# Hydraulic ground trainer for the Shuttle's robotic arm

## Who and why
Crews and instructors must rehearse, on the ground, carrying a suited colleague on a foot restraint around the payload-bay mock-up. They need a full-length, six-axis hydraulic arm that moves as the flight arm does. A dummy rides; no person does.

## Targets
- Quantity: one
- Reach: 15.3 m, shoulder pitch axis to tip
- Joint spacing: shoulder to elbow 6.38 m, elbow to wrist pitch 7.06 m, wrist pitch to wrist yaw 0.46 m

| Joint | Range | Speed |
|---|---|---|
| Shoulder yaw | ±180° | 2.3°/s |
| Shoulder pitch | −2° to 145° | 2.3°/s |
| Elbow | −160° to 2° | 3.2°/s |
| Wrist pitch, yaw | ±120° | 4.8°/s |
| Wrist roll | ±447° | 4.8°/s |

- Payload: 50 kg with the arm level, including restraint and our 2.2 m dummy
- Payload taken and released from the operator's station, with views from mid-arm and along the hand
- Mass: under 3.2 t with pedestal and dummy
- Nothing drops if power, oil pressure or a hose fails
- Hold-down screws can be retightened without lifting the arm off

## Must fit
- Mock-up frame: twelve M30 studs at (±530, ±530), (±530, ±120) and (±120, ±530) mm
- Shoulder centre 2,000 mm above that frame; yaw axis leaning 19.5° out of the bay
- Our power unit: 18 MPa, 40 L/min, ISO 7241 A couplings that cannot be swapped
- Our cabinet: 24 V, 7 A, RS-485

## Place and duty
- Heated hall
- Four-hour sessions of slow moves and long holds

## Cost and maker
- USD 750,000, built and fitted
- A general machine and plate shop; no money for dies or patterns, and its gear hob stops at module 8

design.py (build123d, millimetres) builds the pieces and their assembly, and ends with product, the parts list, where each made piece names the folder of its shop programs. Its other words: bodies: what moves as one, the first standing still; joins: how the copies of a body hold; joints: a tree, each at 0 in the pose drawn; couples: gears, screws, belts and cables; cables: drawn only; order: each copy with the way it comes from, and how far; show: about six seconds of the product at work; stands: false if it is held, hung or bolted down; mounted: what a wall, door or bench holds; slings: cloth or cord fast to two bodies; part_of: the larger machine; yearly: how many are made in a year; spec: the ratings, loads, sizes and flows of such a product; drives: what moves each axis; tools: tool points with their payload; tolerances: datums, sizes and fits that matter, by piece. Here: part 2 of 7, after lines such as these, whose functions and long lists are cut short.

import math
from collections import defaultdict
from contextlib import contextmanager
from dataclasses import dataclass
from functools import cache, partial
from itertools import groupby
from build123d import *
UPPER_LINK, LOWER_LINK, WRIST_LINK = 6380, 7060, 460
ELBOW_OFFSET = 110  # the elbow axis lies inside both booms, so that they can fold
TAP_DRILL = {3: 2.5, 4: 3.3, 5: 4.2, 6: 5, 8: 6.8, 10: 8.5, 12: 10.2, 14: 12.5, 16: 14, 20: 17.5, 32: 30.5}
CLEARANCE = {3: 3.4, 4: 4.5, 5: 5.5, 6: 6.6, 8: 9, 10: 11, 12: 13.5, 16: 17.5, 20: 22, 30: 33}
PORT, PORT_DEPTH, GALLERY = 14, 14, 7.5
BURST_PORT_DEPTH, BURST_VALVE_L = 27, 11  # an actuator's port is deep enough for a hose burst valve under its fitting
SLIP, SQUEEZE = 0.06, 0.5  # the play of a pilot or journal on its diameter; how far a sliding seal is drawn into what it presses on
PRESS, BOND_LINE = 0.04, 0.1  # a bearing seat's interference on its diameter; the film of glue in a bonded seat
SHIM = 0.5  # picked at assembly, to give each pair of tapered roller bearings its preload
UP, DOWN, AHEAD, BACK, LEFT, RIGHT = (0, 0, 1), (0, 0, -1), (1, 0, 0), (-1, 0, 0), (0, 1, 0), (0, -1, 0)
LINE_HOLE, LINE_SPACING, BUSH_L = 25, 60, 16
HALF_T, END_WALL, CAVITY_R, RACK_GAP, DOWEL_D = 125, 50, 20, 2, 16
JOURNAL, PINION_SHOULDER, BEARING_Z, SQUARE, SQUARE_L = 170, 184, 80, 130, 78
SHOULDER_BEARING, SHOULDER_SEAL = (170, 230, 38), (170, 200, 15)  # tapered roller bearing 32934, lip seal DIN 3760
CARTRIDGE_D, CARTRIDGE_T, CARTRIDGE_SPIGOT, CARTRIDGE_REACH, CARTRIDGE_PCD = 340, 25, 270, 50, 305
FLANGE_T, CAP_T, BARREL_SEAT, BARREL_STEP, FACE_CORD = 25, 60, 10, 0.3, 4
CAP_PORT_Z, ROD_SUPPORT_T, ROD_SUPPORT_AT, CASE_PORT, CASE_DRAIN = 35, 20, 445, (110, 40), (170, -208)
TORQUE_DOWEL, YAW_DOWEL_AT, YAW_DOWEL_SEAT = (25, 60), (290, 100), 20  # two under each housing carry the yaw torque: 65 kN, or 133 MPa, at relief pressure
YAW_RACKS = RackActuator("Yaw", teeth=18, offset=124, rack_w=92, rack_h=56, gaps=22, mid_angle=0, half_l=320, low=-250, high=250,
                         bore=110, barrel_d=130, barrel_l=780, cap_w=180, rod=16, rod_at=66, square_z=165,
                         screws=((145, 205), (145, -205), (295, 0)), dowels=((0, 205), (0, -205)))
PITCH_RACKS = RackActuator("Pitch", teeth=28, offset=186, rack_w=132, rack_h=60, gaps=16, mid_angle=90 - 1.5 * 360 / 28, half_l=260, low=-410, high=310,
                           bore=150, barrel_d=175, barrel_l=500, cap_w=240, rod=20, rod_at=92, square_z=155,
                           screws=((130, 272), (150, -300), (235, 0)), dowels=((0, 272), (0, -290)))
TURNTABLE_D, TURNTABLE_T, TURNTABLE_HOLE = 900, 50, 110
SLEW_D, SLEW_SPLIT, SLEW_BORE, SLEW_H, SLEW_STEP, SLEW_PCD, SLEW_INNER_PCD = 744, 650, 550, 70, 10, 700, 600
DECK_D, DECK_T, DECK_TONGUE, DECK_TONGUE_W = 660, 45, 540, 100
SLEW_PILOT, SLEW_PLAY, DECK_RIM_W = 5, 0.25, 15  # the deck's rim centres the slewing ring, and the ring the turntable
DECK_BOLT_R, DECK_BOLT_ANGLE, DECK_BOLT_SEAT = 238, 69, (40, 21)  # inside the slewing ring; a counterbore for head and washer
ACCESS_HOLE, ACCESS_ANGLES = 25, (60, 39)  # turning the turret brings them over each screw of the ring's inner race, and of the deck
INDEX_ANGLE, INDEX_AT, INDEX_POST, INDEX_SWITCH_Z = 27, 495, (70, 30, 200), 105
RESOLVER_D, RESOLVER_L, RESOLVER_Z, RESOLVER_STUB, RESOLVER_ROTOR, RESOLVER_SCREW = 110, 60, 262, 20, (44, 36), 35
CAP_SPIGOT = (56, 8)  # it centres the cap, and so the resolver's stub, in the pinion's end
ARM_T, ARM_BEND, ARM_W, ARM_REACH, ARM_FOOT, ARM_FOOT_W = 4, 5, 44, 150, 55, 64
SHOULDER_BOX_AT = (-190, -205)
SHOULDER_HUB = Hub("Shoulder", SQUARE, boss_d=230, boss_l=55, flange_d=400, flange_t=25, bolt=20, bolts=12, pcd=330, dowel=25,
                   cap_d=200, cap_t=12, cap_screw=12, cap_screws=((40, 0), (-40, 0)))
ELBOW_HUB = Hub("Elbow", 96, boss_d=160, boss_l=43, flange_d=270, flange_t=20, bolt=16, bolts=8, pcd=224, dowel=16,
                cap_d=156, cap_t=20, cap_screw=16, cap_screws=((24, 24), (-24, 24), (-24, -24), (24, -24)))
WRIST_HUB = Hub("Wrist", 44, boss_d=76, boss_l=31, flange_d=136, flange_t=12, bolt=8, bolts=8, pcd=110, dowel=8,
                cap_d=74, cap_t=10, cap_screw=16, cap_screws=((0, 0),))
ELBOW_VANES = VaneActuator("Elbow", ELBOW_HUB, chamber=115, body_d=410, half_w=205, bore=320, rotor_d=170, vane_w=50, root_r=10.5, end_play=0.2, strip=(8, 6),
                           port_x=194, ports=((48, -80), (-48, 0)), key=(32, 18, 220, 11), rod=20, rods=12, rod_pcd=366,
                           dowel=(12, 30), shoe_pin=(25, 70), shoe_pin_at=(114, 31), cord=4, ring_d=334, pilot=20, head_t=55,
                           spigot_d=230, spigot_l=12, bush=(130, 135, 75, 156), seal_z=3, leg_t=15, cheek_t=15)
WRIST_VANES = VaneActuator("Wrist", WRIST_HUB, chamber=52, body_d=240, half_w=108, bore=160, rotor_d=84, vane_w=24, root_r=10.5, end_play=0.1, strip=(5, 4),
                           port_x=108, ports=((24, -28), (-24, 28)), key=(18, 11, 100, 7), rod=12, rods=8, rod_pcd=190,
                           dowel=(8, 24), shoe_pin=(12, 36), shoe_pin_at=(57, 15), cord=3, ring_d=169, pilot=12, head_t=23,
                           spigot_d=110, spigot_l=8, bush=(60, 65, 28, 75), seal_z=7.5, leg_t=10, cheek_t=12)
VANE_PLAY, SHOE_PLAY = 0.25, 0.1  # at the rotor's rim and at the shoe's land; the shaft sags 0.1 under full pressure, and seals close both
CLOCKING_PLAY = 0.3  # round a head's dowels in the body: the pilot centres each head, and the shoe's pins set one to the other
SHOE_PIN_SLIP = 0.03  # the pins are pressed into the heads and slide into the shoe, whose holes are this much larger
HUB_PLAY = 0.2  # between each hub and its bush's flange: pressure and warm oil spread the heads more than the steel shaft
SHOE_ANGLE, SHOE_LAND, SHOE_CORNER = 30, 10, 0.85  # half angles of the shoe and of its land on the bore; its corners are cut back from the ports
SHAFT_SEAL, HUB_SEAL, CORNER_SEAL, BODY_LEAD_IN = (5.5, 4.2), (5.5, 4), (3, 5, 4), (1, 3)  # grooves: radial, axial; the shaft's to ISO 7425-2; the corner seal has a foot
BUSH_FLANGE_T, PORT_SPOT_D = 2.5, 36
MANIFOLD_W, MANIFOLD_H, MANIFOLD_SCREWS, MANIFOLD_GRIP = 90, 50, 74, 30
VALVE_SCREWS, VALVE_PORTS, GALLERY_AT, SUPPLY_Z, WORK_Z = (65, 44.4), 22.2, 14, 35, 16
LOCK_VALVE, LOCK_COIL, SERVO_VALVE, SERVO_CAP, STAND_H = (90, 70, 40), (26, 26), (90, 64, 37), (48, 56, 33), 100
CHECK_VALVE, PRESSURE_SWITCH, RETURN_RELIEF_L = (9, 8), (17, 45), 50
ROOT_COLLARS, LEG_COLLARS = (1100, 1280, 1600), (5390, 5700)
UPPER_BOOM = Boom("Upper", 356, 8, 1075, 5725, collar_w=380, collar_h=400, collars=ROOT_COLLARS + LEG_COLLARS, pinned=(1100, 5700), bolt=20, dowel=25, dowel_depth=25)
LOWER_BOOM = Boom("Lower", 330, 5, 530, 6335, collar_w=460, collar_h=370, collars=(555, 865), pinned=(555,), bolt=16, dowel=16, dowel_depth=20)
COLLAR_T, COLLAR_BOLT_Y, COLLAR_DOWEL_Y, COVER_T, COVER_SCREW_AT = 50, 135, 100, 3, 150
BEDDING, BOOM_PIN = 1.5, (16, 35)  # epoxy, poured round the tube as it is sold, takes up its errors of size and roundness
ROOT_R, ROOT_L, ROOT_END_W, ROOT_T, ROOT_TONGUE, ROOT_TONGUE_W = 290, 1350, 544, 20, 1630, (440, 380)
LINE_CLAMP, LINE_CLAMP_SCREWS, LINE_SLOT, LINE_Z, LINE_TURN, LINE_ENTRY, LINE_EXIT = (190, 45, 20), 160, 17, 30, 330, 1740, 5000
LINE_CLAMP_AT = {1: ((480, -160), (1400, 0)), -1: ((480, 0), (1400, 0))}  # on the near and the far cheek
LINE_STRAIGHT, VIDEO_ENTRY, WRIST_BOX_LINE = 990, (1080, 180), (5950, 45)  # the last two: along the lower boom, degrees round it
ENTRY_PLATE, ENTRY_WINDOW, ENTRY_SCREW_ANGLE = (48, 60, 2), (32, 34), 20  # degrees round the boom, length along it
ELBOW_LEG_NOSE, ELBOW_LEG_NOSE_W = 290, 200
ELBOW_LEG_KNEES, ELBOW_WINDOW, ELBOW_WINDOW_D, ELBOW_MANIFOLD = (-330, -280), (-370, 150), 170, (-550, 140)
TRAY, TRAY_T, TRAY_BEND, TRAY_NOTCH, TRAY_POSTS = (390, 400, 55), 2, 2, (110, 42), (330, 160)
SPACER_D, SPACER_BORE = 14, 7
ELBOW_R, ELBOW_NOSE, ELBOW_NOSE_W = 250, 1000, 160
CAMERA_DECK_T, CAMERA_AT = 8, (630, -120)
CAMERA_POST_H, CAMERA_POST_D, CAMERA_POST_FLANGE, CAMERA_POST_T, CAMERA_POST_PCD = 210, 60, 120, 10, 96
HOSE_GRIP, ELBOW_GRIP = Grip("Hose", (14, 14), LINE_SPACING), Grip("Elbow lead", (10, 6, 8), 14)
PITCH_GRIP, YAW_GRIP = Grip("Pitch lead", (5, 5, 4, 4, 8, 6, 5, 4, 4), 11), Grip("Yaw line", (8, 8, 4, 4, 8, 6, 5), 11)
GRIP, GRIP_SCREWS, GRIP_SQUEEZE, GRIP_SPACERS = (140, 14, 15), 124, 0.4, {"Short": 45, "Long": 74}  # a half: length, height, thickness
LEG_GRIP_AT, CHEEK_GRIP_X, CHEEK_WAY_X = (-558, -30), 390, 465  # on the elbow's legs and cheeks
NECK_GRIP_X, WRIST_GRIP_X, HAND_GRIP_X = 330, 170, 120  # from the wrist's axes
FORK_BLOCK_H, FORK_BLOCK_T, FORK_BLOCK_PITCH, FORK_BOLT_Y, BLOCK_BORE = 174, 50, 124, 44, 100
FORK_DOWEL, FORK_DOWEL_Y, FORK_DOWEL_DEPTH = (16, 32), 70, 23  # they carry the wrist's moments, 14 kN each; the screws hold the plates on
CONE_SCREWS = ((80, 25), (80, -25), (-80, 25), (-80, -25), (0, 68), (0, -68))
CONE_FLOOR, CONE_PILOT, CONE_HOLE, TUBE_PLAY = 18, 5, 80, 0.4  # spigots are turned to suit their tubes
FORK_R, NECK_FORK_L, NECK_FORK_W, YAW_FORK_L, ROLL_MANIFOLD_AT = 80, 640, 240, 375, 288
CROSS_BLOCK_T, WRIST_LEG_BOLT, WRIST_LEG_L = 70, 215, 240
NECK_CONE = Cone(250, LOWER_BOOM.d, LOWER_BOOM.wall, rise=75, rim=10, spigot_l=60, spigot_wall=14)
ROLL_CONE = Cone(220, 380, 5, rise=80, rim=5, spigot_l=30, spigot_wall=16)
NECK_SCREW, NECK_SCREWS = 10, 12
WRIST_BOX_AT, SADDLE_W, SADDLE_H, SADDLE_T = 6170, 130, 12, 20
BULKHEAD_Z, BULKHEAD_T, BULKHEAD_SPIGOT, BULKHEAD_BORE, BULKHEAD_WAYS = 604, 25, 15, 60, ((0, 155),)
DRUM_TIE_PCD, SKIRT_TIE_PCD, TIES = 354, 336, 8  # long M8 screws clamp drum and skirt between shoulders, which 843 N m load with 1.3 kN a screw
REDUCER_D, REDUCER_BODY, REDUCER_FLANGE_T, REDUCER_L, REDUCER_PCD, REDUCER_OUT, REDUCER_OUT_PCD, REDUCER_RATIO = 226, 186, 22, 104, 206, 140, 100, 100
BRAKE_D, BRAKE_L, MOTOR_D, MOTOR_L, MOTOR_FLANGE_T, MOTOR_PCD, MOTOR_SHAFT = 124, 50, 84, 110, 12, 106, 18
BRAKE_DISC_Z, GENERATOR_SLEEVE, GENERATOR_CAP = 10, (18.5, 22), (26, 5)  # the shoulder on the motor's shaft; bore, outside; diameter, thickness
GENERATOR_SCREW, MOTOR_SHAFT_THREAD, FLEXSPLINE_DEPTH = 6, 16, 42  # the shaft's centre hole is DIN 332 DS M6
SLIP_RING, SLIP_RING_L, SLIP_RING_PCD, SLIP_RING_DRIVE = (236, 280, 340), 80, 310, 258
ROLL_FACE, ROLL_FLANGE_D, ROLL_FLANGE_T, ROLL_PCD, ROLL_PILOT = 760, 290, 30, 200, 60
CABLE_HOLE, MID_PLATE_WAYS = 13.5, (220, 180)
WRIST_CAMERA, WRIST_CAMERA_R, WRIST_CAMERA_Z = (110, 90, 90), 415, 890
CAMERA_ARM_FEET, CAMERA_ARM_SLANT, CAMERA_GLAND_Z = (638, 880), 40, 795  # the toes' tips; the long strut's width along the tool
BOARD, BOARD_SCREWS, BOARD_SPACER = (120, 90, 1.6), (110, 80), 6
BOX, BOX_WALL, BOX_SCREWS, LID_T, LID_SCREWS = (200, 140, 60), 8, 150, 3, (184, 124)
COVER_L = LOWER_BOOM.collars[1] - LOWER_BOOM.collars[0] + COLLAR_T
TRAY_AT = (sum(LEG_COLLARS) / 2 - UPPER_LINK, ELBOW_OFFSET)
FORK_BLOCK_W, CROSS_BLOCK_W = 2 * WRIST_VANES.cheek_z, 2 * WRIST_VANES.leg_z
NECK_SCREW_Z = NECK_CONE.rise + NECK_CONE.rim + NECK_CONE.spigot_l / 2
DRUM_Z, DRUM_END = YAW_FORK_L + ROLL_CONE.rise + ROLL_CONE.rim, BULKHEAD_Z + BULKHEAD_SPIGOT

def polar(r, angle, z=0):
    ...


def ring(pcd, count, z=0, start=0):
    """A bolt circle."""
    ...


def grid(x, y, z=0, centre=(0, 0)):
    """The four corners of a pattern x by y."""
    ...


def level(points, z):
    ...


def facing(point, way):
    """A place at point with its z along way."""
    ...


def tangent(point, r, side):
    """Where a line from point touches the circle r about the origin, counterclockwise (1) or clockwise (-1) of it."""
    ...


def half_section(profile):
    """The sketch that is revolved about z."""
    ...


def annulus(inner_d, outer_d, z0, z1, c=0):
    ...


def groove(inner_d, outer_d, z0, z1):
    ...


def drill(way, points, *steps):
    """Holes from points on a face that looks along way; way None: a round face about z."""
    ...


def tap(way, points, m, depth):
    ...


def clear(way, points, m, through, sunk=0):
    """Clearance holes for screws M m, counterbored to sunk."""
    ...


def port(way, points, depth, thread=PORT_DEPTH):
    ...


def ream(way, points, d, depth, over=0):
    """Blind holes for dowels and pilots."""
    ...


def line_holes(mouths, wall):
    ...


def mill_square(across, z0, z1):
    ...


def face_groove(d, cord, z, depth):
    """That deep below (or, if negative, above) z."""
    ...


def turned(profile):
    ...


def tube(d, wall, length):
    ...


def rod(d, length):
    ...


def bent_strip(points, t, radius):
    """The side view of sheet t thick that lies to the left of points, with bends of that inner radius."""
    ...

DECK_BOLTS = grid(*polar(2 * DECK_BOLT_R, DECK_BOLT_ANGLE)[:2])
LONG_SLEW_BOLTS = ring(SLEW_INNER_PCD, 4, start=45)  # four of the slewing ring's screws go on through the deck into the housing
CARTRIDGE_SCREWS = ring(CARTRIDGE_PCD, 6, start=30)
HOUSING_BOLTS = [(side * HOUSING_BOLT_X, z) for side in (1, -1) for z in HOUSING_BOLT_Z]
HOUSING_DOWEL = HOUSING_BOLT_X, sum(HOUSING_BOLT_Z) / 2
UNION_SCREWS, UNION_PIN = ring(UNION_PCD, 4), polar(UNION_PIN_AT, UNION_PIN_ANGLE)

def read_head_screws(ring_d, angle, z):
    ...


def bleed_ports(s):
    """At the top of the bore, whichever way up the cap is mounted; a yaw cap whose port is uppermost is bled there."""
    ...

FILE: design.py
def cylinder_cap(s):
    """The barrel seats in the recess at z = 0, against an O-ring. The port is on the +x side."""
    inlet = s.bore / 2 - 12
    with BuildPart() as cap:
        with BuildSketch():
            RectangleRounded(s.cap_w, s.cap_w, 8)
        extrude(amount=CAP_T)
        groove(0, s.seat_d + SLIP, 0, BARREL_SEAT)
        face_groove(s.seal_d, FACE_CORD, BARREL_SEAT, -0.8 * FACE_CORD)
        clear(UP, grid(2 * s.rod_at, 2 * s.rod_at, CAP_T), s.rod, CAP_T)
        drill(DOWN, [(inlet, 0, BARREL_SEAT)], (9.5, CAP_PORT_Z - BARREL_SEAT + 6))
        port(AHEAD, [(s.cap_w / 2, 0, CAP_PORT_Z)], s.cap_w / 2 - inlet, BURST_PORT_DEPTH)
        port(UP, bleed_ports(s), CAP_T - BARREL_SEAT + 1)
    return cap.part


@cache
def make_yaw_cylinder_cap():
    return cylinder_cap(YAW_RACKS)


@cache
def make_pitch_cylinder_cap():
    return cylinder_cap(PITCH_RACKS)


@cache
def make_yaw_tie_rod():
    return rod(YAW_RACKS.rod, YAW_RACKS.rod_l)


@cache
def make_pitch_tie_rod():
    return rod(PITCH_RACKS.rod, PITCH_RACKS.rod_l)


@cache
def make_rod_support():
    """Steadies the long tie rods of a yaw cylinder."""
    s = YAW_RACKS
    with BuildPart() as plate:
        with BuildSketch():
            RectangleRounded(s.cap_w, s.cap_w, 8)
            Circle(s.barrel_d / 2 + 0.3, mode=Mode.SUBTRACT)
        extrude(amount=ROD_SUPPORT_T)
        clear(UP, grid(2 * s.rod_at, 2 * s.rod_at, ROD_SUPPORT_T), s.rod, ROD_SUPPORT_T)
        tap(BACK, [(-s.cap_w / 2, 0, ROD_SUPPORT_T / 2)], 8, (s.cap_w - s.barrel_d) / 2 + 1)
    return plate.part


YAW_ENCODER_D = JOURNAL + 36


def cartridge_profile():
    """z = 0 is the housing's outer face, on which its shim lies. Seal and bearing cup are pressed in from the spigot's end, with the flange on the anvil."""
    seat, top = BEARING_Z + SHOULDER_BEARING[2] - HALF_T, CARTRIDGE_T - 5
    spigot, seal, bore = CARTRIDGE_SPIGOT / 2 - 0.04, SHOULDER_SEAL[1] / 2, (SHOULDER_BEARING[1] - PRESS) / 2
    return [(bore, -CARTRIDGE_REACH, 1), (spigot, -CARTRIDGE_REACH, 1), (spigot, SHIM), (CARTRIDGE_D / 2, SHIM, 1), (CARTRIDGE_D / 2, CARTRIDGE_T, 1),
            (JOURNAL / 2 + 2, CARTRIDGE_T, 1), (JOURNAL / 2 + 2, top), (seal, top), (seal, top - SHOULDER_SEAL[2] - 1, 1), (seal + 3, top - SHOULDER_SEAL[2] - 1),
            (seal + 3, seat, 0.5), (bore, seat)]


@cache
def make_bearing_cartridge():
    with BuildPart() as cartridge:
        revolve(half_section(cartridge_profile()), Axis.Z)
        clear(UP, level(CARTRIDGE_SCREWS, CARTRIDGE_T), 10, CARTRIDGE_T)
        tap(UP, read_head_screws(YAW_ENCODER_D, 0, CARTRIDGE_T), 3, 8)
        drill(UP, level([UNION_PIN], CARTRIDGE_T), (12, 17))
    return cartridge.part


@cache
def make_cartridge_shim():
    with BuildPart() as shim:
        with BuildSketch():
            Circle(CARTRIDGE_D / 2 - 1)
            Circle(CARTRIDGE_SPIGOT / 2 + 0.5, mode=Mode.SUBTRACT)
        extrude(amount=SHIM)
        clear(UP, level(CARTRIDGE_SCREWS, SHIM), 10, SHIM)
    return shim.part


# ======================================================================== Hubs
def hub_profile(h):
    return [(h.square / 2 - 0.5, 0), (h.boss_d / 2, 0, 1), (h.boss_d / 2, h.boss_l), (h.flange_d / 2, h.boss_l, 1),
            (h.flange_d / 2, h.boss_l + h.flange_t, 2), (h.square / 2 - 0.5, h.boss_l + h.flange_t)]


def hub_bolts(h, z=0):
    return ring(h.pcd, h.bolts, z, 180 / h.bolts)


def hub_dowels(h, z=0):
    return ring(h.pcd, 4, z)


def hub(h):
    with BuildPart() as body:
        revolve(half_section(hub_profile(h)), Axis.Z)
        with BuildSketch():
            Rectangle(h.square, h.square)
        extrude(amount=h.boss_l + h.flange_t, mode=Mode.SUBTRACT)
        tap(UP, hub_bolts(h, h.boss_l + h.flange_t), h.bolt, h.flange_t)
        drill(UP, hub_dowels(h, h.boss_l + h.flange_t), (h.dowel, h.flange_t))
    return body.part


@cache
def make_shoulder_hub():
    return hub(SHOULDER_HUB)


@cache
def make_elbow_hub():
    return hub(ELBOW_HUB)


@cache
def make_wrist_hub():
    return hub(WRIST_HUB)


def shaft_cap_profile(h):
    """It draws the hub against the shaft's shoulder. The shoulder joint's cap has a stub for its resolver, and a spigot that centres it."""
    rim = [(h.cap_d / 2, 0, 0.5), (h.cap_d / 2, h.cap_t, 2)]
    if h is SHOULDER_HUB:
        spigot, stub = (CAP_SPIGOT[0] - SLIP) / 2, RESOLVER_STUB / 2 + 0.01
        return [(0, -CAP_SPIGOT[1]), (spigot, -CAP_SPIGOT[1], 0.5), (spigot, 0), *rim, (stub, h.cap_t), (stub, RESOLVER_L, 1), (0, RESOLVER_L)]
    return [(0, 0), *rim, (0, h.cap_t)]


def shaft_cap(h):
    with BuildPart() as cap:
        revolve(half_section(shaft_cap_profile(h)), Axis.Z)
        clear(UP, level(h.cap_screws, h.cap_t), h.cap_screw, h.cap_t)
    return cap.part


@cache
def make_shoulder_shaft_cap():
    return shaft_cap(SHOULDER_HUB)


@cache
def make_elbow_shaft_cap():
    return shaft_cap(ELBOW_HUB)


@cache
def make_wrist_shaft_cap():
    return shaft_cap(WRIST_HUB)


def hub_seat(h, t):
    """A cheek's pilot, and its holes for bolts and dowels."""
    groove(0, h.boss_d + 0.4, 0, t)
    clear(UP, hub_bolts(h, t), h.bolt, t)
    drill(UP, hub_dowels(h, t), (h.dowel, t))


# ======================================================================== Turret
SLEW_BOLTS = [p for p in ring(SLEW_PCD, 24) if abs(p[1]) > 1]  # none at the ring's two loading plugs
SLEW_INNER_BOLTS = [p for k, p in enumerate(ring(SLEW_INNER_PCD, 16)) if k % 4 != 2]  # the other four are the long ones
TURRET_BOLTS = [(x, side * z) for x, z in HOUSING_BOLTS for side in (1, -1)]
TURRET_DOWELS = [(side * HOUSING_DOWEL[0], -side * HOUSING_DOWEL[1]) for side in (1, -1)]
ACCESS_HOLES = [polar(r, angle, TURNTABLE_T) for r, angle in zip((SLEW_INNER_PCD / 2, DECK_BOLT_R), ACCESS_ANGLES)]
INDEX_SCREWS = [polar(INDEX_AT + side * INDEX_POST[0] / 4, INDEX_ANGLE) for side in (1, -1)]
ARM_SLANT = math.degrees(math.atan2(PITCH_RACKS.low + ARM_FOOT, ARM_REACH))
RESOLVER_SCREWS = ring(2 * RESOLVER_SCREW, 2, start=ARM_SLANT)
ARM_SCREWS = [(ARM_REACH + side * (ARM_FOOT_W / 2 - 14), ARM_FOOT - 15) for side in (1, -1)]


@cache
def make_deck():
    """Its bore centres it on the yaw pinion's cartridge."""
    with BuildPart() as deck:
        with BuildSketch():
            Circle(DECK_D / 2)
            with Locations(Rot(0, 0, INDEX_ANGLE)):
                RectangleRounded(DECK_TONGUE, DECK_TONGUE_W, 15, align=(Align.MIN, Align.CENTER))
            fillet([v for v in vertices() if abs(math.hypot(v.X, v.Y) - DECK_D / 2) < 0.01 and v.Y > 1], 30)
            Circle((CARTRIDGE_D + SLEW_PLAY) / 2, mode=Mode.SUBTRACT)
        extrude(amount=DECK_T)
        revolve(half_section(annulus(SLEW_BORE - 2 * DECK_RIM_W, SLEW_BORE - SLEW_PLAY, DECK_T, DECK_T + SLEW_PILOT)), Axis.Z)
        drill(UP, level(DECK_BOLTS, DECK_T), DECK_BOLT_SEAT, (CLEARANCE[20], DECK_T))
        clear(UP, level(LONG_SLEW_BOLTS, DECK_T), 16, DECK_T)
        tap(UP, level(SLEW_INNER_BOLTS, DECK_T), 16, DECK_T)
        clear(UP, level(INDEX_SCREWS, DECK_T), 10, DECK_T)
    return deck.part


@cache
def make_index_post():
    with BuildPart() as post:
        Box(*INDEX_POST, align=(Align.CENTER, Align.CENTER, Align.MIN))
        tap(DOWN, [(side * INDEX_POST[0] / 4, 0, 0) for side in (1, -1)], 10, 24)
        tap(AHEAD, [(INDEX_POST[0] / 2, 0, INDEX_SWITCH_Z)], 12, INDEX_POST[0])
    return post.part


@cache
def make_turntable():
    """The recess underneath centres it on the slewing ring. Its screws are tightened after one turn, so that the pilots' play finds the pinion's axis."""
    with BuildPart() as table:
        with BuildSketch(Plane.XY.offset(-SLEW_PILOT)):
            Circle(TURNTABLE_D / 2)
            Circle(TURNTABLE_HOLE / 2, mode=Mode.SUBTRACT)
        extrude(amount=TURNTABLE_T + SLEW_PILOT)
        groove(0, SLEW_D + SLEW_PLAY, -SLEW_PILOT, 0)
        clear(UP, level(SLEW_BOLTS, TURNTABLE_T) + hub_bolts(SHOULDER_HUB, TURNTABLE_T), 20, TURNTABLE_T, sunk=21)
        drill(UP, hub_dowels(SHOULDER_HUB, TURNTABLE_T), (SHOULDER_HUB.dowel, TURNTABLE_T))
        tap(UP, level(TURRET_BOLTS, TURNTABLE_T), 20, TURNTABLE_T)
        ream(UP, level(TURRET_DOWELS, TURNTABLE_T), TORQUE_DOWEL[0], TORQUE_DOWEL[1] / 2 + 1)
        drill(UP, ACCESS_HOLES, (ACCESS_HOLE, TURNTABLE_T))
        tap(UP, [(side * x, -side * (RESOLVER_Z + RESOLVER_L + z), TURNTABLE_T) for x, z in ARM_SCREWS for side in (1, -1)], 8, 18)
        tap(UP, [(SHOULDER_BOX_AT[0] + side * BOX_SCREWS / 2, SHOULDER_BOX_AT[1], TURNTABLE_T) for side in (1, -1)], 5, 12)
        drill(None, [polar(TURNTABLE_D / 2, INDEX_ANGLE, TURNTABLE_T / 2)], (17.5, 15))  # the index mark
    return table.part


def resolver_arm_face(bottom):
    """The arm seen along the pitch axis, down to y = bottom."""
    knee, head = PITCH_RACKS.low + ARM_FOOT, polar(-RESOLVER_SCREW - 15, ARM_SLANT)
    with BuildSketch() as face:
        Polygon((head[0] - ARM_W / 2, head[1]), (ARM_REACH - ARM_FOOT_W / 2, knee), (ARM_REACH - ARM_FOOT_W / 2, bottom),
                (ARM_REACH + ARM_FOOT_W / 2, bottom), (ARM_REACH + ARM_FOOT_W / 2, knee), (head[0] + ARM_W / 2, head[1]), align=None)
        fillet(face.vertices().group_by(Axis.Y)[-1], 8)
    return face.sketch


@cache
def make_resolver_arm():
    """Keeps a resolver's case from turning; its foot is bent out onto the turntable."""
    floor = PITCH_RACKS.low
    with BuildPart() as arm:
        extrude(resolver_arm_face(floor + ARM_FOOT / 2), ARM_T, dir=UP)
        side = Plane.YZ.offset(ARM_REACH) * bent_strip([(floor, ARM_FOOT), (floor, 0), (floor + ARM_FOOT / 2, 0)], ARM_T, ARM_BEND)
        extrude(side, ARM_FOOT_W / 2, both=True)
        clear(UP, level(RESOLVER_SCREWS, ARM_T), 5, ARM_T)
        clear(LEFT, [(x, floor + ARM_T, z) for x, z in ARM_SCREWS], 8, ARM_T)
    return arm.part


# ======================================================================== Valve blocks
def manifold_screws(z, centre=(0, 0)):
    return grid(MANIFOLD_SCREWS, MANIFOLD_SCREWS, z, centre)


@cache
def make_manifold():
    """Pressure and return pass through along y, the work lines A and B along x. Each of the first two has a gauge port, and the pad's P a seat for a check valve."""
    with BuildPart() as block:
        with BuildSketch():
            RectangleRounded(MANIFOLD_W, MANIFOLD_W, 3)
        extrude(amount=MANIFOLD_H)
        clear(UP, manifold_screws(MANIFOLD_H), 6, MANIFOLD_H, sunk=MANIFOLD_H - MANIFOLD_GRIP)
        tap(UP, grid(*VALVE_SCREWS, MANIFOLD_H), 8, 15)
        drill(UP, [(VALVE_PORTS / 2, 0, MANIFOLD_H)], CHECK_VALVE, (GALLERY, MANIFOLD_H - SUPPLY_Z))
        drill(UP, [(-VALVE_PORTS / 2, 0, MANIFOLD_H)], (GALLERY, MANIFOLD_H - SUPPLY_Z))
        drill(UP, ring(VALVE_PORTS, 2, MANIFOLD_H, 90), (GALLERY, MANIFOLD_H - WORK_Z))
        for end in (1, -1):
            port((0, end, 0), [(side * GALLERY_AT, end * MANIFOLD_W / 2, SUPPLY_Z) for side in (1, -1)], MANIFOLD_W / 2 + 1)
            port((end, 0, 0), [(end * MANIFOLD_W / 2, side * GALLERY_AT, WORK_Z) for side in (1, -1)], MANIFOLD_W / 2 + 1)
            port((end, 0, 0), [(end * MANIFOLD_W / 2, 0, SUPPLY_Z)], MANIFOLD_W / 2 - GALLERY_AT)
    return block.part


@cache
def make_valve_stand():
    with BuildPart() as stand:
        Box(MANIFOLD_W, MANIFOLD_W, STAND_H, align=(Align.CENTER, Align.CENTER, Align.MIN))
        for way, z in ((UP, STAND_H), (DOWN, 0)):
            clear(way, manifold_screws(z), 6, STAND_H / 2)
    return stand.part


# ======================================================================== Vane actuators
def tie_rods(s, z=0):
    return ring(s.rod_pcd, s.rods, z)


def vane_dowels(s, z=0):
    """They clock a head on the body, either way up."""
    return [polar(s.rod_pcd / 2, side * (90 + 180 / s.rods), z) for side in (1, -1)]


def shoe_pins(s, z=0):
    return [(-s.shoe_pin_at[0], side * s.shoe_pin_at[1], z) for side in (1, -1)]


def read_head_angle(s):
    return 180 - 180 / s.rods


def vane_ports(s):
    return [(-s.port_x, y, z) for y, z in s.ports]


def vane_body_profile(s):
    (wider, long), r, z = BODY_LEAD_IN, s.bore / 2, s.body_z
    return [(r + wider, -z), (s.body_d / 2, -z, 0.5), (s.body_d / 2, z, 0.5), (r + wider, z), (r, z - long), (r, long - z)]


def vane_body(s):
    """One port opens on each side of the shoe."""
    with BuildPart() as body:
        revolve(half_section(vane_body_profile(s)), Axis.Z)
        for end in (1, -1):
            clear((0, 0, end), tie_rods(s, end * s.body_z), s.rod, s.body_z + 1)
            drill((0, 0, end), vane_dowels(s, end * s.body_z), (s.dowel[0] + CLOCKING_PLAY, s.dowel[1] / 2 + 1))
        wall = s.port_x - math.sqrt((s.bore / 2) ** 2 - (s.ports[0][0] + PORT / 2) ** 2)
        drill(BACK, vane_ports(s), (PORT, BURST_PORT_DEPTH), (TAP_DRILL[PORT], math.ceil(wall)))
    return body.part


@cache
def make_elbow_body():
    s = ELBOW_VANES
    with BuildPart() as body:
        add(vane_body(s))
        with Locations([facing(p, BACK) for p in vane_ports(s)]):
            Cylinder(PORT_SPOT_D / 2, s.half_w - s.port_x, align=(Align.CENTER, Align.CENTER, Align.MIN), mode=Mode.SUBTRACT)
    return body.part


@cache
def make_wrist_body():
    """It has four flats: one for the ports, and three that take a manifold."""
    s = WRIST_VANES
    with BuildPart() as body:
        add(vane_body(s))
        mill_square(2 * s.half_w, -s.body_z, s.body_z)
        for angle in (0, 90, 270):
            flat = Rot(0, 0, angle) * Pos(s.half_w, 0) * Rot(0, 90, 0)
            tap(polar(1, angle), [(flat * Pos(p)).position for p in manifold_screws(0)], 6, 12)
    return body.part


def key_top(s):
    return s.shaft_d / 2 - s.key[3] + s.key[1]


def vane_strip(s, width, proud):
    """The vane's seal, or its groove: along the tip, and along both ends in to the hub's rim. It stands proud of the chamber by that much."""
    tip, half, depth = s.bore / 2, s.chamber, s.strip[1]
    with BuildPart() as strip:
        with BuildSketch():
            with Locations((s.rotor_d / 2, 0)):
                Circle(width / 2)
                Rectangle(tip + proud - s.rotor_d / 2, width, align=(Align.MIN, Align.CENTER))
        extrude(amount=half + proud, both=True)
        Box(2 * (tip - depth), 2 * width, 2 * (half - depth), mode=Mode.SUBTRACT)
    return strip.part


def shoe_strip(s, width, proud):
    """The shoe's seal, or its groove: a closed frame against rotor, bore and both heads."""
    span, depth = (s.bore - s.rotor_d) / 2, s.strip[1]
    with BuildPart() as strip:
        with Locations((-(s.bore + s.rotor_d) / 4, 0, 0)):
            Box(span + 2 * proud, width, 2 * (s.chamber + proud))
            Box(span - 2 * depth, width, 2 * (s.chamber - depth), mode=Mode.SUBTRACT)
    return strip.part


def rotor_outline(s):
    with BuildSketch() as outline:
        Circle(s.bore / 2 - VANE_PLAY)
        Rectangle(s.bore, s.vane_w, align=(Align.MIN, Align.CENTER), mode=Mode.INTERSECT)
        Circle(s.rotor_d / 2)
        fillet([v for v in outline.vertices() if 0 < v.X < s.rotor_d / 2], s.root_r)
    return outline.sketch


def vane_rotor(s):
    """Hub and vane in one, on two keys."""
    outline = rotor_outline(s)
    with BuildPart() as rotor:
        with BuildSketch():
            add(outline)
            Circle(s.shaft_d / 2, mode=Mode.SUBTRACT)
            Rectangle(2 * key_top(s) + 0.4, s.key[0] + 0.04, mode=Mode.SUBTRACT)
        extrude(amount=s.chamber - s.end_play, both=True)
        add(vane_strip(s, s.strip[0], 0), mode=Mode.SUBTRACT)
    return rotor.part


@cache
def make_elbow_rotor():
    return vane_rotor(ELBOW_VANES)


@cache
def make_wrist_rotor():
    return vane_rotor(WRIST_VANES)


def shoe_outline(s):
    r = s.bore / 2
    side = [polar(SHOE_CORNER * r, 180 - SHOE_ANGLE)[:2], polar(r, 180 - SHOE_LAND)[:2]]
    with BuildSketch() as outline:
        Polygon((0, 0), *side, (-s.body_d / 2, 0), *((x, -y) for x, y in reversed(side)), align=None)
        Circle(r - SHOE_PLAY, mode=Mode.INTERSECT)
        Circle(s.rotor_d / 2 + VANE_PLAY, mode=Mode.SUBTRACT)
    return outline.sketch

def vane_shoe(s):
    """It parts the two chambers; two hardened pins in each head take the oil's push on it, with 184 MPa of shear at relief pressure."""
    half = s.chamber - s.end_play / 2
    with BuildPart() as shoe:
        extrude(shoe_outline(s), half, dir=UP, both=True)
        add(shoe_strip(s, s.strip[0], 0), mode=Mode.SUBTRACT)
        for end in (1, -1):
            ream((0, 0, end), shoe_pins(s, end * half), s.shoe_pin[0], s.shoe_pin[1] / 2 + 1, over=SHOE_PIN_SLIP)
    return shoe.part


@cache
def make_elbow_shoe():
    return vane_shoe(ELBOW_VANES)


@cache
def make_wrist_shoe():
    return vane_shoe(WRIST_VANES)


def vane_shaft_profile(s):
    r = s.shaft_d / 2
    top = [(r - SLIP / 2, s.hub_z, 0.5), (r - 1, s.hub_z), (r - 1, s.shaft_end, 1), (0, s.shaft_end)]
    return [*((x, -z, *c) for x, z, *c in reversed(top)), *top]


def vane_shaft(s):
    with BuildPart() as shaft:
        revolve(half_section(vane_shaft_profile(s)), Axis.Z)
        for end in (1, -1):
            mill_square(s.hub.square - 0.06, end * s.hub_z, end * s.shaft_end)
            tap((0, 0, end), level(s.hub.cap_screws, end * s.shaft_end), s.hub.cap_screw, 28)
            with BuildSketch(Plane.YZ.offset(end * (s.shaft_d / 2 - s.key[3]))):
                SlotOverall(s.key[2], s.key[0], rotation=90)
            extrude(amount=end * s.key[1], mode=Mode.SUBTRACT)
    return shaft.part


@cache
def make_elbow_shaft():
    return vane_shaft(ELBOW_VANES)


@cache
def make_wrist_shaft():
    return vane_shaft(WRIST_VANES)


def bush_z(s):
    """The outer face of the bush's flange, over the head's inner face; the hub runs on it."""
    return s.hub_z - s.chamber - HUB_PLAY


def vane_head_profile(s):
    """z = 0 faces the chambers. The bush goes in through the spigot that centres the leg."""
    (bore, outside, length, flange), (lip, _, rebate) = s.bush, CORNER_SEAL
    pilot, back, top, seat = (s.bore - SLIP) / 2, s.pilot + s.head_t, s.hub_z - s.chamber - 0.5, (outside - PRESS) / 2
    collar, floor = bush_z(s) - BUSH_FLANGE_T, bush_z(s) - length - 0.5
    return [(bore / 2 + 0.15, 0, 0.3), (s.bore / 2 - lip, 0), (s.bore / 2 - lip, rebate), (pilot, rebate), (pilot, s.pilot), (s.half_w, s.pilot, 0.5), (s.half_w, back, 1),
            (s.spigot_d / 2, back), (s.spigot_d / 2, top, 1), (flange / 2 + 0.5, top), (flange / 2 + 0.5, collar), (seat, collar, 1), (seat, floor), (bore / 2 + 0.15, floor, 0.5)]


def shaft_seal_groove(s):
    depth, width = SHAFT_SEAL
    return s.shaft_d, s.shaft_d + 2 * depth, s.seal_z, s.seal_z + width


def hub_seal_groove(s):
    """Its ring bears on the rotor's end out to the rim, where the seals of vane and shoe meet it."""
    rim = s.rotor_d + 2 * VANE_PLAY
    return rim - 2 * HUB_SEAL[0], rim, 0, HUB_SEAL[1]


def corner_seal_groove(s):
    _, foot, rebate = CORNER_SEAL
    return s.bore - 2 * foot, s.bore, rebate / 2, rebate


def vane_head(s):
    with BuildPart() as head:
        revolve(half_section(vane_head_profile(s)), Axis.Z)
        for sizes in (shaft_seal_groove(s), hub_seal_groove(s), corner_seal_groove(s)):
            groove(*sizes)
        face_groove(s.ring_d, s.cord, s.pilot, -0.8 * s.cord)
        clear(UP, tie_rods(s, s.pilot + s.head_t), s.rod, s.head_t)
        ream(DOWN, vane_dowels(s, s.pilot), s.dowel[0], s.dowel[1] / 2 + 1)
        ream(DOWN, shoe_pins(s), s.shoe_pin[0], s.shoe_pin[1] / 2 + 1)
    return head.part


@cache
def make_elbow_head():
    return vane_head(ELBOW_VANES)


@cache
def make_wrist_head():
    return vane_head(WRIST_VANES)


@cache
def make_elbow_tie_rod():
    return rod(ELBOW_VANES.rod, ELBOW_VANES.rod_l)


@cache
def make_wrist_tie_rod():
    return rod(WRIST_VANES.rod, WRIST_VANES.rod_l)


def vane_encoder_d(s):
    return s.spigot_d + 2


def leg_seat(s):
    """A leg's pilot, its holes for the tie rods, and those for a read head."""
    groove(0, s.spigot_d + 0.4, 0, s.leg_t)
    clear(UP, tie_rods(s, s.leg_t), s.rod, s.leg_t)
    tap(UP, read_head_screws(vane_encoder_d(s), read_head_angle(s), s.leg_t), 3, s.leg_t)


# ======================================================================== Booms
BOOM_WAYS = {
    UPPER_BOOM: [((side, 0, 0), (side * UPPER_BOOM.d / 2, row * LINE_SPACING / 2, at - UPPER_BOOM.start)) for side in (1, -1) for at in (LINE_ENTRY, LINE_EXIT) for row in (1, -1)],
    LOWER_BOOM: [(polar(1, angle), polar(LOWER_BOOM.d / 2, angle, at - LOWER_BOOM.start)) for at, angle in (VIDEO_ENTRY, WRIST_BOX_LINE)],
}
ENTRY_PLATES = {
    UPPER_BOOM: [Pos(0, 0, at - UPPER_BOOM.start) * Rot(0, 0, angle) for at in (LINE_ENTRY, LINE_EXIT) for angle in (0, 180)],
    LOWER_BOOM: [Pos(0, 0, at - LOWER_BOOM.start) * Rot(0, 0, angle) for at, angle in (VIDEO_ENTRY, WRIST_BOX_LINE)],
}


def collar_bolts(places, y, z, across=COLLAR_BOLT_Y):
    return [(x, y + side * across, z) for x in places for side in (1, -1)]


def collar_dowels(places, y, z):
    """They carry the boom's moment; the screws only hold the cheek on."""
    return collar_bolts(places, y, z, COLLAR_DOWEL_Y)


def cheek_holes(b, places, y, t):
    drill(UP, collar_bolts(places, y, t), (b.bolt + 0.5, t))
    drill(UP, collar_dowels(places, y, t), (b.dowel, t))


def boom_pin_holes(b):
    drill(None, [p for x in b.pinned for p in ring(b.d, 2, x - b.start, 90)], (BOOM_PIN[0], 2 * b.wall))


def entry_screws(r):
    return [polar(r, side * ENTRY_SCREW_ANGLE) for side in (1, -1)]


def entry_plate_holes(b):
    tap(None, [(place * Pos(p)).position for place in ENTRY_PLATES[b] for p in entry_screws(b.d / 2)], 6, 2 * b.wall)


def cover_screws(z):
    return grid(COVER_L - COLLAR_T, 2 * COVER_SCREW_AT, z)


def collar(b):
    """It is dowelled to both cheeks before the boom is slid in. The epoxy is poured last, through the two radial holes; an end collar's pins go in while it is wet."""
    with BuildPart() as block:
        with BuildSketch():
            RectangleRounded(b.collar_w, b.collar_h, 3)
            Circle(b.d / 2 + BEDDING, mode=Mode.SUBTRACT)
        extrude(amount=COLLAR_T / 2, both=True)
        for side in (1, -1):
            tap((side, 0, 0), collar_bolts([side * b.collar_w / 2], 0, 0), b.bolt, 2 * b.bolt + 2)
            ream((side, 0, 0), collar_dowels([side * b.collar_w / 2], 0, 0), b.dowel, b.dowel_depth + 1)
            drill((0, side, 0), [(0, side * b.collar_h / 2, 0)], (BOOM_PIN[0], (b.collar_h - b.d) / 2))
            tap((0, side, 0), [(x, side * b.collar_h / 2, 0) for x in (COVER_SCREW_AT, -COVER_SCREW_AT)], 6, 15)
    return block.part


@cache
def make_upper_collar():
    return collar(UPPER_BOOM)


@cache
def make_lower_collar():
    return collar(LOWER_BOOM)


@cache
def make_upper_boom():
    b = UPPER_BOOM
    with BuildPart() as boom:
        add(tube(b.d, b.wall, b.end - b.start))
        line_holes(BOOM_WAYS[b], b.wall)
        boom_pin_holes(b)
        entry_plate_holes(b)
    return boom.part


def entry_plate(b):
    """It frames the lines where they pass a boom's wall. Its origin lies on the boom's axis."""
    r, (angle, length, t), (window_angle, window_l) = b.d / 2, ENTRY_PLATE, ENTRY_WINDOW
    with BuildPart() as plate:
        revolve(Rot(0, 0, -angle / 2) * half_section(annulus(2 * r, 2 * (r + t), -length / 2, length / 2)), Axis.Z, angle)
        revolve(Rot(0, 0, -window_angle / 2) * half_section(annulus(r, 4 * r, -window_l / 2, window_l / 2)), Axis.Z, window_angle, mode=Mode.SUBTRACT)
        clear(None, entry_screws(r + t), 6, 2 * t)
    return plate.part


@cache
def make_entry_plate():
    return entry_plate(UPPER_BOOM)


@cache
def make_lower_entry_plate():
    return entry_plate(LOWER_BOOM)


def neck_screws(d, z):
    return ring(d, NECK_SCREWS, z, 180 / NECK_SCREWS)


@cache
def make_lower_boom():
    b = LOWER_BOOM
    with BuildPart() as boom:
        add(tube(b.d, b.wall, b.end - b.start))
        clear(None, neck_screws(b.d, b.end - b.start - NECK_CONE.spigot_l / 2), NECK_SCREW, 2 * b.wall)
        tap(LEFT, [(0, b.d / 2, WRIST_BOX_AT + side * BOX_SCREWS / 2 - b.start) for side in (1, -1)], 5, 2 * b.wall)
        line_holes(BOOM_WAYS[b], b.wall)
        boom_pin_holes(b)
        entry_plate_holes(b)
    return boom.part


def clamp_screws(x, y, z):
    return collar_bolts([x], y, z, LINE_CLAMP_SCREWS / 2)


@cache
def make_root_cheek():
    """Its tongue reaches the third collar."""
    corners = [(ROOT_L, side * ROOT_END_W / 2) for side in (-1, 1)]
    tongue = [(ROOT_L, -ROOT_TONGUE_W[0] / 2), (ROOT_TONGUE, -ROOT_TONGUE_W[1] / 2), (ROOT_TONGUE, ROOT_TONGUE_W[1] / 2), (ROOT_L, ROOT_TONGUE_W[0] / 2)]
    with BuildPart() as cheek:
        with BuildSketch() as outline:
            Circle(ROOT_R)
            Polygon(tangent(corners[0], ROOT_R, -1), corners[0], *tongue, corners[1], tangent(corners[1], ROOT_R, 1), align=None)
            fillet([v for v in outline.vertices() if v.X > ROOT_R], 15)
        extrude(amount=ROOT_T)
        hub_seat(SHOULDER_HUB, ROOT_T)
        cheek_holes(UPPER_BOOM, ROOT_COLLARS, 0, ROOT_T)
        tap(UP, sorted({p for places in LINE_CLAMP_AT.values() for at in places for p in clamp_screws(*at, ROOT_T)}), 8, ROOT_T)
    return cheek.part


@cache
def make_line_clamp():
    """Its slots open toward the cheek, so that it goes over hoses that have their ends on."""
    with BuildPart() as clamp:
        with BuildSketch() as outline:
            Rectangle(*LINE_CLAMP[:2], align=(Align.CENTER, Align.MIN))
            fillet(outline.vertices().group_by(Axis.Y)[-1], 5)
            with GridLocations(LINE_SPACING, 0, 2, 1):
                SlotCenterToCenter(2 * LINE_Z, LINE_SLOT, rotation=90, mode=Mode.SUBTRACT)
        extrude(amount=LINE_CLAMP[2])
        clear(LEFT, [(side * LINE_CLAMP_SCREWS / 2, LINE_CLAMP[1], LINE_CLAMP[2] / 2) for side in (1, -1)], 8, LINE_CLAMP[1])
    return clamp.part


def grip_screws(x, y, z):
    """For lines that run along x."""
    return collar_bolts([x], y, z, GRIP_SCREWS / 2)


def grip_half(g):
    """The lines run along z, and the halves meet at y = 0. Its grooves are a little smaller than the lines."""
    length, height, t = GRIP
    with BuildPart() as half:
        with BuildSketch() as outline:
            Rectangle(length, height, align=(Align.CENTER, Align.MIN))
            fillet(outline.vertices().group_by(Axis.Y)[-1], 2)
            for k, d in enumerate(g.lines):
                with Locations((g.place(k), 0)):
                    Circle((d - GRIP_SQUEEZE) / 2, mode=Mode.SUBTRACT)
        extrude(amount=t)
        clear(LEFT, [(side * GRIP_SCREWS / 2, height, t / 2) for side in (1, -1)], 6, height)
    return half.part


@cache
def make_hose_grip():
    return grip_half(HOSE_GRIP)


@cache
def make_elbow_lead_grip():
    return grip_half(ELBOW_GRIP)


@cache
def make_pitch_lead_grip():
    return grip_half(PITCH_GRIP)


@cache
def make_yaw_line_grip():
    return grip_half(YAW_GRIP)


def spacer(length):
    return tube(SPACER_D, (SPACER_D - SPACER_BORE) / 2, length)


@cache
def make_short_grip_spacer():
    return spacer(GRIP_SPACERS["Short"])


@cache
def make_long_grip_spacer():
    return spacer(GRIP_SPACERS["Long"])


# ======================================================================== Elbow
LEG_COLLARS_AT = [x - UPPER_LINK for x in LEG_COLLARS]
CHEEK_WAYS = collar_bolts([CHEEK_WAY_X], ELBOW_OFFSET, 0, LINE_SPACING / 2)


@cache
def make_elbow_leg():
    """From the upper boom's last two collars to the elbow axis, which is its origin."""
    s, foot = ELBOW_VANES, TRAY_AT[0] - TRAY[0] / 2
    low, high = (ELBOW_OFFSET + side * UPPER_BOOM.collar_h / 2 for side in (-1, 1))
    knees = (ELBOW_LEG_KNEES[0], low), (ELBOW_LEG_KNEES[1], high)
    nose = [(foot - ELBOW_LEG_NOSE, ELBOW_OFFSET + side * ELBOW_LEG_NOSE_W / 2) for side in (1, -1)]
    with BuildPart() as leg:
        with BuildSketch():
            Circle(s.half_w)
            Polygon((foot, low), knees[0], tangent(knees[0], s.half_w, 1), tangent(knees[1], s.half_w, -1), knees[1], (foot, high), *nose, align=None)
            with Locations(ELBOW_WINDOW):
                Circle(ELBOW_WINDOW_D / 2, mode=Mode.SUBTRACT)
        extrude(amount=s.leg_t)
        leg_seat(s)
        cheek_holes(UPPER_BOOM, LEG_COLLARS_AT, ELBOW_OFFSET, s.leg_t)
        tap(UP, manifold_screws(s.leg_t, ELBOW_MANIFOLD) + grid(*TRAY_POSTS, s.leg_t, TRAY_AT), 6, s.leg_t)
        tap(UP, [(LEG_GRIP_AT[0] + side * GRIP_SCREWS / 2, LEG_GRIP_AT[1], s.leg_t) for side in (1, -1)], 6, s.leg_t)
        tap(UP, grid(*BOARD_SCREWS, s.leg_t, TRAY_AT), 3, s.leg_t)
    return leg.part


@cache
def make_elbow_tray():
    """Covers a leg's bolts, and the board or the lines. It lies open side up, roof on z = 0."""
    (length, width, height), corner = TRAY, TRAY_T + TRAY_BEND
    with BuildPart() as tray:
        for plane, span, run in ((Plane.XZ, length, width), (Plane.YZ, width, length)):
            side = bent_strip([(-span / 2, height), (-span / 2, 0), (span / 2, 0), (span / 2, height)], TRAY_T, TRAY_BEND)
            extrude(plane * side, run / 2 - corner, both=True)
        with BuildSketch(Plane.YZ):
            with Locations((0, height)):
                RectangleRounded(TRAY_NOTCH[0], 2 * TRAY_NOTCH[1], 8)
        extrude(amount=length, both=True, mode=Mode.SUBTRACT)
        clear(UP, grid(*TRAY_POSTS, TRAY_T), 6, TRAY_T)
    return tray.part


@cache
def make_tray_spacer():
    return spacer(TRAY[2] - TRAY_T + 1)


def cover(b, t):
    with BuildPart() as plate:
        with BuildSketch():
            RectangleRounded(COVER_L, b.collar_w - 1, 4)
        extrude(amount=t)
        clear(UP, cover_screws(t), 6, t)
    return plate.part


@cache
def make_upper_cover():
    return cover(UPPER_BOOM, COVER_T)


@cache
def make_lower_cover():
    return cover(LOWER_BOOM, COVER_T)


CAMERA_ON_DECK = (CAMERA_AT[0] - sum(LOWER_BOOM.collars) / 2, -CAMERA_AT[1])


@cache
def make_camera_deck():
    with BuildPart() as deck:
        add(cover(LOWER_BOOM, CAMERA_DECK_T))
        tap(UP, [(CAMERA_ON_DECK[0] + x, CAMERA_ON_DECK[1] + y, z) for x, y, z in ring(CAMERA_POST_PCD, 4, CAMERA_DECK_T, 45)], 6, CAMERA_DECK_T)
    return deck.part


def camera_post_profile():
    return [(0, 0), (CAMERA_POST_FLANGE / 2, 0, 0.5), (CAMERA_POST_FLANGE / 2, CAMERA_POST_T, 1), (CAMERA_POST_D / 2, CAMERA_POST_T),
            (CAMERA_POST_D / 2, CAMERA_POST_H, 1), (0, CAMERA_POST_H)]


@cache
def make_camera_post():
    with BuildPart() as post:
        revolve(half_section(camera_post_profile()), Axis.Z)
        clear(UP, ring(CAMERA_POST_PCD, 4, CAMERA_POST_T, 45), 6, CAMERA_POST_T)
        tap(UP, [(0, 0, CAMERA_POST_H)], 16, 28)
    return post.part


@cache
def make_elbow_cheek():
    """From the elbow axis, which is its origin, to the lower boom's collars."""
    s, b = ELBOW_VANES, LOWER_BOOM
    low, high = (ELBOW_OFFSET + side * b.collar_h / 2 for side in (-1, 1))
    last = b.collars[1] + COLLAR_T / 2
    with BuildPart() as cheek:
        with BuildSketch():
            Circle(ELBOW_R)
            Polygon(tangent((b.start, low), ELBOW_R, -1), (b.start, low), (last, low), (ELBOW_NOSE, ELBOW_OFFSET - ELBOW_NOSE_W / 2),
                    (ELBOW_NOSE, ELBOW_OFFSET + ELBOW_NOSE_W / 2), (last, high), (b.start, high), tangent((b.start, high), ELBOW_R, 1), align=None)
        extrude(amount=s.cheek_t)
        hub_seat(s.hub, s.cheek_t)
        cheek_holes(b, b.collars, ELBOW_OFFSET, s.cheek_t)
        tap(UP, grip_screws(CHEEK_GRIP_X, ELBOW_OFFSET, s.cheek_t), 6, s.cheek_t)
        drill(UP, level(CHEEK_WAYS, s.cheek_t), (LINE_HOLE, s.cheek_t))
        drill(UP, read_head_screws(vane_encoder_d(s), 270, s.cheek_t)[:1], (8, s.cheek_t))  # turning the elbow brings it over the read head's screws
    return cheek.part


# ======================================================================== Neck and wrist
def fork_bolts(length, z):
    return grid(FORK_BLOCK_PITCH, 2 * FORK_BOLT_Y, z, (length - (FORK_BLOCK_T + FORK_BLOCK_PITCH) / 2, 0))


def fork_dowels(x, z):
    return collar_bolts([x], 0, z, FORK_DOWEL_Y)


def fork(length, width, grip_x):
    s = WRIST_VANES
    corners = [(length, side * width / 2) for side in (-1, 1)]
    with BuildPart() as plate:
        with BuildSketch() as outline:
            Circle(FORK_R)
            Polygon(tangent(corners[0], FORK_R, -1), *corners, tangent(corners[1], FORK_R, 1), align=None)
            fillet(outline.vertices().group_by(Axis.X)[-1], 10)
        extrude(amount=s.cheek_t)
        hub_seat(s.hub, s.cheek_t)
        drill(UP, fork_bolts(length, s.cheek_t), (16.5, s.cheek_t))
        drill(UP, fork_dowels(length - FORK_BLOCK_T / 2, s.cheek_t), (FORK_DOWEL[0], s.cheek_t))
        tap(UP, grip_screws(grip_x, 0, s.cheek_t), 6, s.cheek_t)
    return plate.part


@cache
def make_neck_fork():
    return fork(NECK_FORK_L, NECK_FORK_W, NECK_GRIP_X)


@cache
def make_yaw_fork():
    with BuildPart() as plate:
        add(fork(YAW_FORK_L, FORK_BLOCK_H, HAND_GRIP_X))
        tap(UP, manifold_screws(WRIST_VANES.cheek_t, (ROLL_MANIFOLD_AT, 0)), 6, WRIST_VANES.cheek_t)
    return plate.part


@cache
def make_fork_block():
    with BuildPart() as block:
        with BuildSketch():
            RectangleRounded(FORK_BLOCK_W, FORK_BLOCK_H, 3)
            Circle(BLOCK_BORE / 2, mode=Mode.SUBTRACT)
        extrude(amount=FORK_BLOCK_T)
        clear(UP, level(CONE_SCREWS, FORK_BLOCK_T), 12, FORK_BLOCK_T)
        for side in (1, -1):
            tap((side, 0, 0), [(side * FORK_BLOCK_W / 2, row * FORK_BOLT_Y, FORK_BLOCK_T / 2) for row in (1, -1)], 16, 30)
            ream((side, 0, 0), fork_dowels(side * FORK_BLOCK_W / 2, FORK_BLOCK_T / 2), FORK_DOWEL[0], FORK_DOWEL_DEPTH)
    return block.part


@cache
def make_wrist_leg():
    s = WRIST_VANES
    corners = [(-WRIST_LEG_L, side * (CROSS_BLOCK_W / 2 - 2)) for side in (1, -1)]
    with BuildPart() as leg:
        with BuildSketch() as outline:
            Circle(s.half_w)
            Polygon(tangent(corners[0], s.half_w, -1), *corners, tangent(corners[1], s.half_w, 1), align=None)
            fillet(outline.vertices().group_by(Axis.X)[0], 10)
        extrude(amount=s.leg_t)
        leg_seat(s)
        drill(UP, [(-WRIST_LEG_BOLT, side * FORK_BOLT_Y, s.leg_t) for side in (1, -1)], (16.5, s.leg_t))
        drill(UP, fork_dowels(-WRIST_LEG_BOLT, s.leg_t), (FORK_DOWEL[0], s.leg_t))
        tap(UP, grip_screws(-WRIST_GRIP_X, 0, s.leg_t), 6, s.leg_t)
    return leg.part


@cache
def make_cross_block():
    """The pitch actuator's legs are bolted to its x faces, the yaw actuator's to its y faces."""
    stagger = WRIST_LINK / 2 - WRIST_LEG_BOLT
    with BuildPart() as block:
        with BuildSketch():
            RectangleRounded(CROSS_BLOCK_W, CROSS_BLOCK_W, 3)
            Circle(BLOCK_BORE / 2, mode=Mode.SUBTRACT)
        extrude(amount=CROSS_BLOCK_T / 2, both=True)
        for side in (1, -1):
            tap((side, 0, 0), [(side * CROSS_BLOCK_W / 2, row * FORK_BOLT_Y, -stagger) for row in (1, -1)], 16, 32)
            tap((0, side, 0), [(row * FORK_BOLT_Y, side * CROSS_BLOCK_W / 2, stagger) for row in (1, -1)], 16, 32)
            ream((side, 0, 0), fork_dowels(side * CROSS_BLOCK_W / 2, -stagger), FORK_DOWEL[0], FORK_DOWEL_DEPTH)
            ream((0, side, 0), [(y, x, z) for x, y, z in fork_dowels(side * CROSS_BLOCK_W / 2, stagger)], FORK_DOWEL[0], FORK_DOWEL_DEPTH)
    return block.part


def ties(pcd, z):
    return ring(pcd, TIES, z, 180 / TIES)


def cone_profile(c):
    rim, inside = c.rise + c.rim, c.spigot_d / 2 - c.spigot_wall
    return [(CONE_HOLE / 2, -CONE_PILOT, 1), (BLOCK_BORE / 2 - 0.05, -CONE_PILOT, 1), (BLOCK_BORE / 2 - 0.05, 0), (c.small_d / 2, 0), (c.big_d / 2, c.rise),
            (c.big_d / 2, rim), (c.spigot_d / 2, rim), (c.spigot_d / 2, rim + c.spigot_l, 1), (inside, rim + c.spigot_l, 1), (inside, rim),
            (c.small_d / 2 - 5, CONE_FLOOR), (CONE_HOLE / 2, CONE_FLOOR, 1)]


def cone(c):
    with BuildPart() as cup:
        revolve(half_section(cone_profile(c)), Axis.Z)
        tap(DOWN, level(CONE_SCREWS, 0), 12, CONE_FLOOR)
        if c is NECK_CONE:
            tap(None, neck_screws(c.spigot_d, NECK_SCREW_Z), NECK_SCREW, c.spigot_wall + 1)
        else:
            tap(UP, ties(DRUM_TIE_PCD, c.rise + c.rim + c.spigot_l), 8, 23)
    return cup.part


@cache
def make_neck_cone():
    return cone(NECK_CONE)


@cache
def make_roll_cone():
    return cone(ROLL_CONE)


def roll_drum_profile():
    return annulus(ROLL_CONE.big_d - 2 * ROLL_CONE.tube_wall, ROLL_CONE.big_d, 0, DRUM_END - DRUM_Z)


@cache
def make_roll_drum():
    """Its faced ends are clamped between the shoulders of cone and bulkhead."""
    return turned(roll_drum_profile())


REDUCER_SCREWS, MOTOR_SCREWS, SLIP_RING_SCREWS = ring(REDUCER_PCD, 12, start=15), ring(MOTOR_PCD, 4, start=45), ring(SLIP_RING_PCD, 4, start=45)
ROLL_SCREWS, ROLL_DOWEL, ROLL_CABLE = ring(ROLL_PCD, 8), polar(ROLL_PCD / 2, 202.5), polar(SLIP_RING_DRIVE / 2, 22.5)
SLIP_RING_DRIVERS, REDUCER_PILOT = ring(SLIP_RING_DRIVE, 2, start=112.5), 3


def bulkhead_profile():
    """The reducer centres in the recess on its front."""
    spigot, rim = ROLL_CONE.spigot_d / 2, ROLL_CONE.big_d / 2
    return [(BULKHEAD_BORE / 2, 0, 1), (spigot, 0, 1), (spigot, BULKHEAD_SPIGOT), (rim, BULKHEAD_SPIGOT), (rim, BULKHEAD_T, 1), (REDUCER_OUT / 2 + 0.02, BULKHEAD_T, 0.5),
            (REDUCER_OUT / 2 + 0.02, BULKHEAD_T - REDUCER_PILOT - 1), (BULKHEAD_BORE / 2, BULKHEAD_T - REDUCER_PILOT - 1, 0.5)]


@cache
def make_bulkhead():
    with BuildPart() as plate:
        revolve(half_section(bulkhead_profile()), Axis.Z)
        tap(UP, level(REDUCER_SCREWS, BULKHEAD_T), 10, BULKHEAD_T)
        tap(DOWN, MOTOR_SCREWS, 8, 14)
        clear(UP, level(SLIP_RING_SCREWS, BULKHEAD_T), 5, BULKHEAD_T)
        drill(UP, level(BULKHEAD_WAYS, BULKHEAD_T), (22, BULKHEAD_T))
        clear(UP, ties(DRUM_TIE_PCD, BULKHEAD_T), 8, BULKHEAD_T)
    return plate.part


def generator_sleeve_profile():
    return annulus(*GENERATOR_SLEEVE, 0, BRAKE_L + BULKHEAD_T - BRAKE_DISC_Z - BRAKE_DISC[1], 0.3)


@cache
def make_generator_sleeve():
    """On the motor's shaft, behind the wave generator: it sets how deep that stands in the flexspline."""
    return turned(generator_sleeve_profile())


def generator_cap_profile():
    return annulus(0, GENERATOR_CAP[0], 0, GENERATOR_CAP[1], 0.5)


@cache
def make_generator_cap():
    """Its screw, tightened to 4 N m, clamps wave generator, sleeve and the brake's hub against the shoulder of the motor's shaft."""
    with BuildPart() as cap:
        revolve(half_section(generator_cap_profile()), Axis.Z)
        clear(UP, [(0, 0, GENERATOR_CAP[1])], GENERATOR_SCREW, GENERATOR_CAP[1])
    return cap.part


def roll_flange_profile():
    top = ROLL_FLANGE_T + CONE_PILOT
    return [(0, REDUCER_PILOT), (REDUCER_OUT / 2 + 0.02, REDUCER_PILOT), (REDUCER_OUT / 2 + 0.02, 0, 0.5), (ROLL_FLANGE_D / 2, 0, 1), (ROLL_FLANGE_D / 2, ROLL_FLANGE_T, 1),
            (ROLL_PILOT / 2 - 0.04, ROLL_FLANGE_T), (ROLL_PILOT / 2 - 0.04, top, 1), (0, top)]


@cache
def make_roll_flange():
    """The tool's face: 8 x M10 on 200 mm, a pilot and one dowel."""
    t = ROLL_FLANGE_T
    with BuildPart() as flange:
        revolve(half_section(roll_flange_profile()), Axis.Z)
        clear(UP, ring(REDUCER_OUT_PCD, 8, t), 16, t, sunk=17)
        clear(UP, level(SLIP_RING_DRIVERS, t), 5, t, sunk=6)
        tap(UP, level(ROLL_SCREWS, t), 10, t)
        drill(UP, level([ROLL_DOWEL], t), (12, t))
        drill(UP, level([ROLL_CABLE], t), (CABLE_HOLE, t))
    return flange.part


CAMERA_ARM_SCREWS = CAMERA_ARM_FEET[0] + 10, CAMERA_ARM_FEET[1] - 10  # the second goes through the skirt into the mid plate, and so clocks both
WRIST_CAMERA_SCREWS = ring(WRIST_CAMERA[0] / 2, 2)
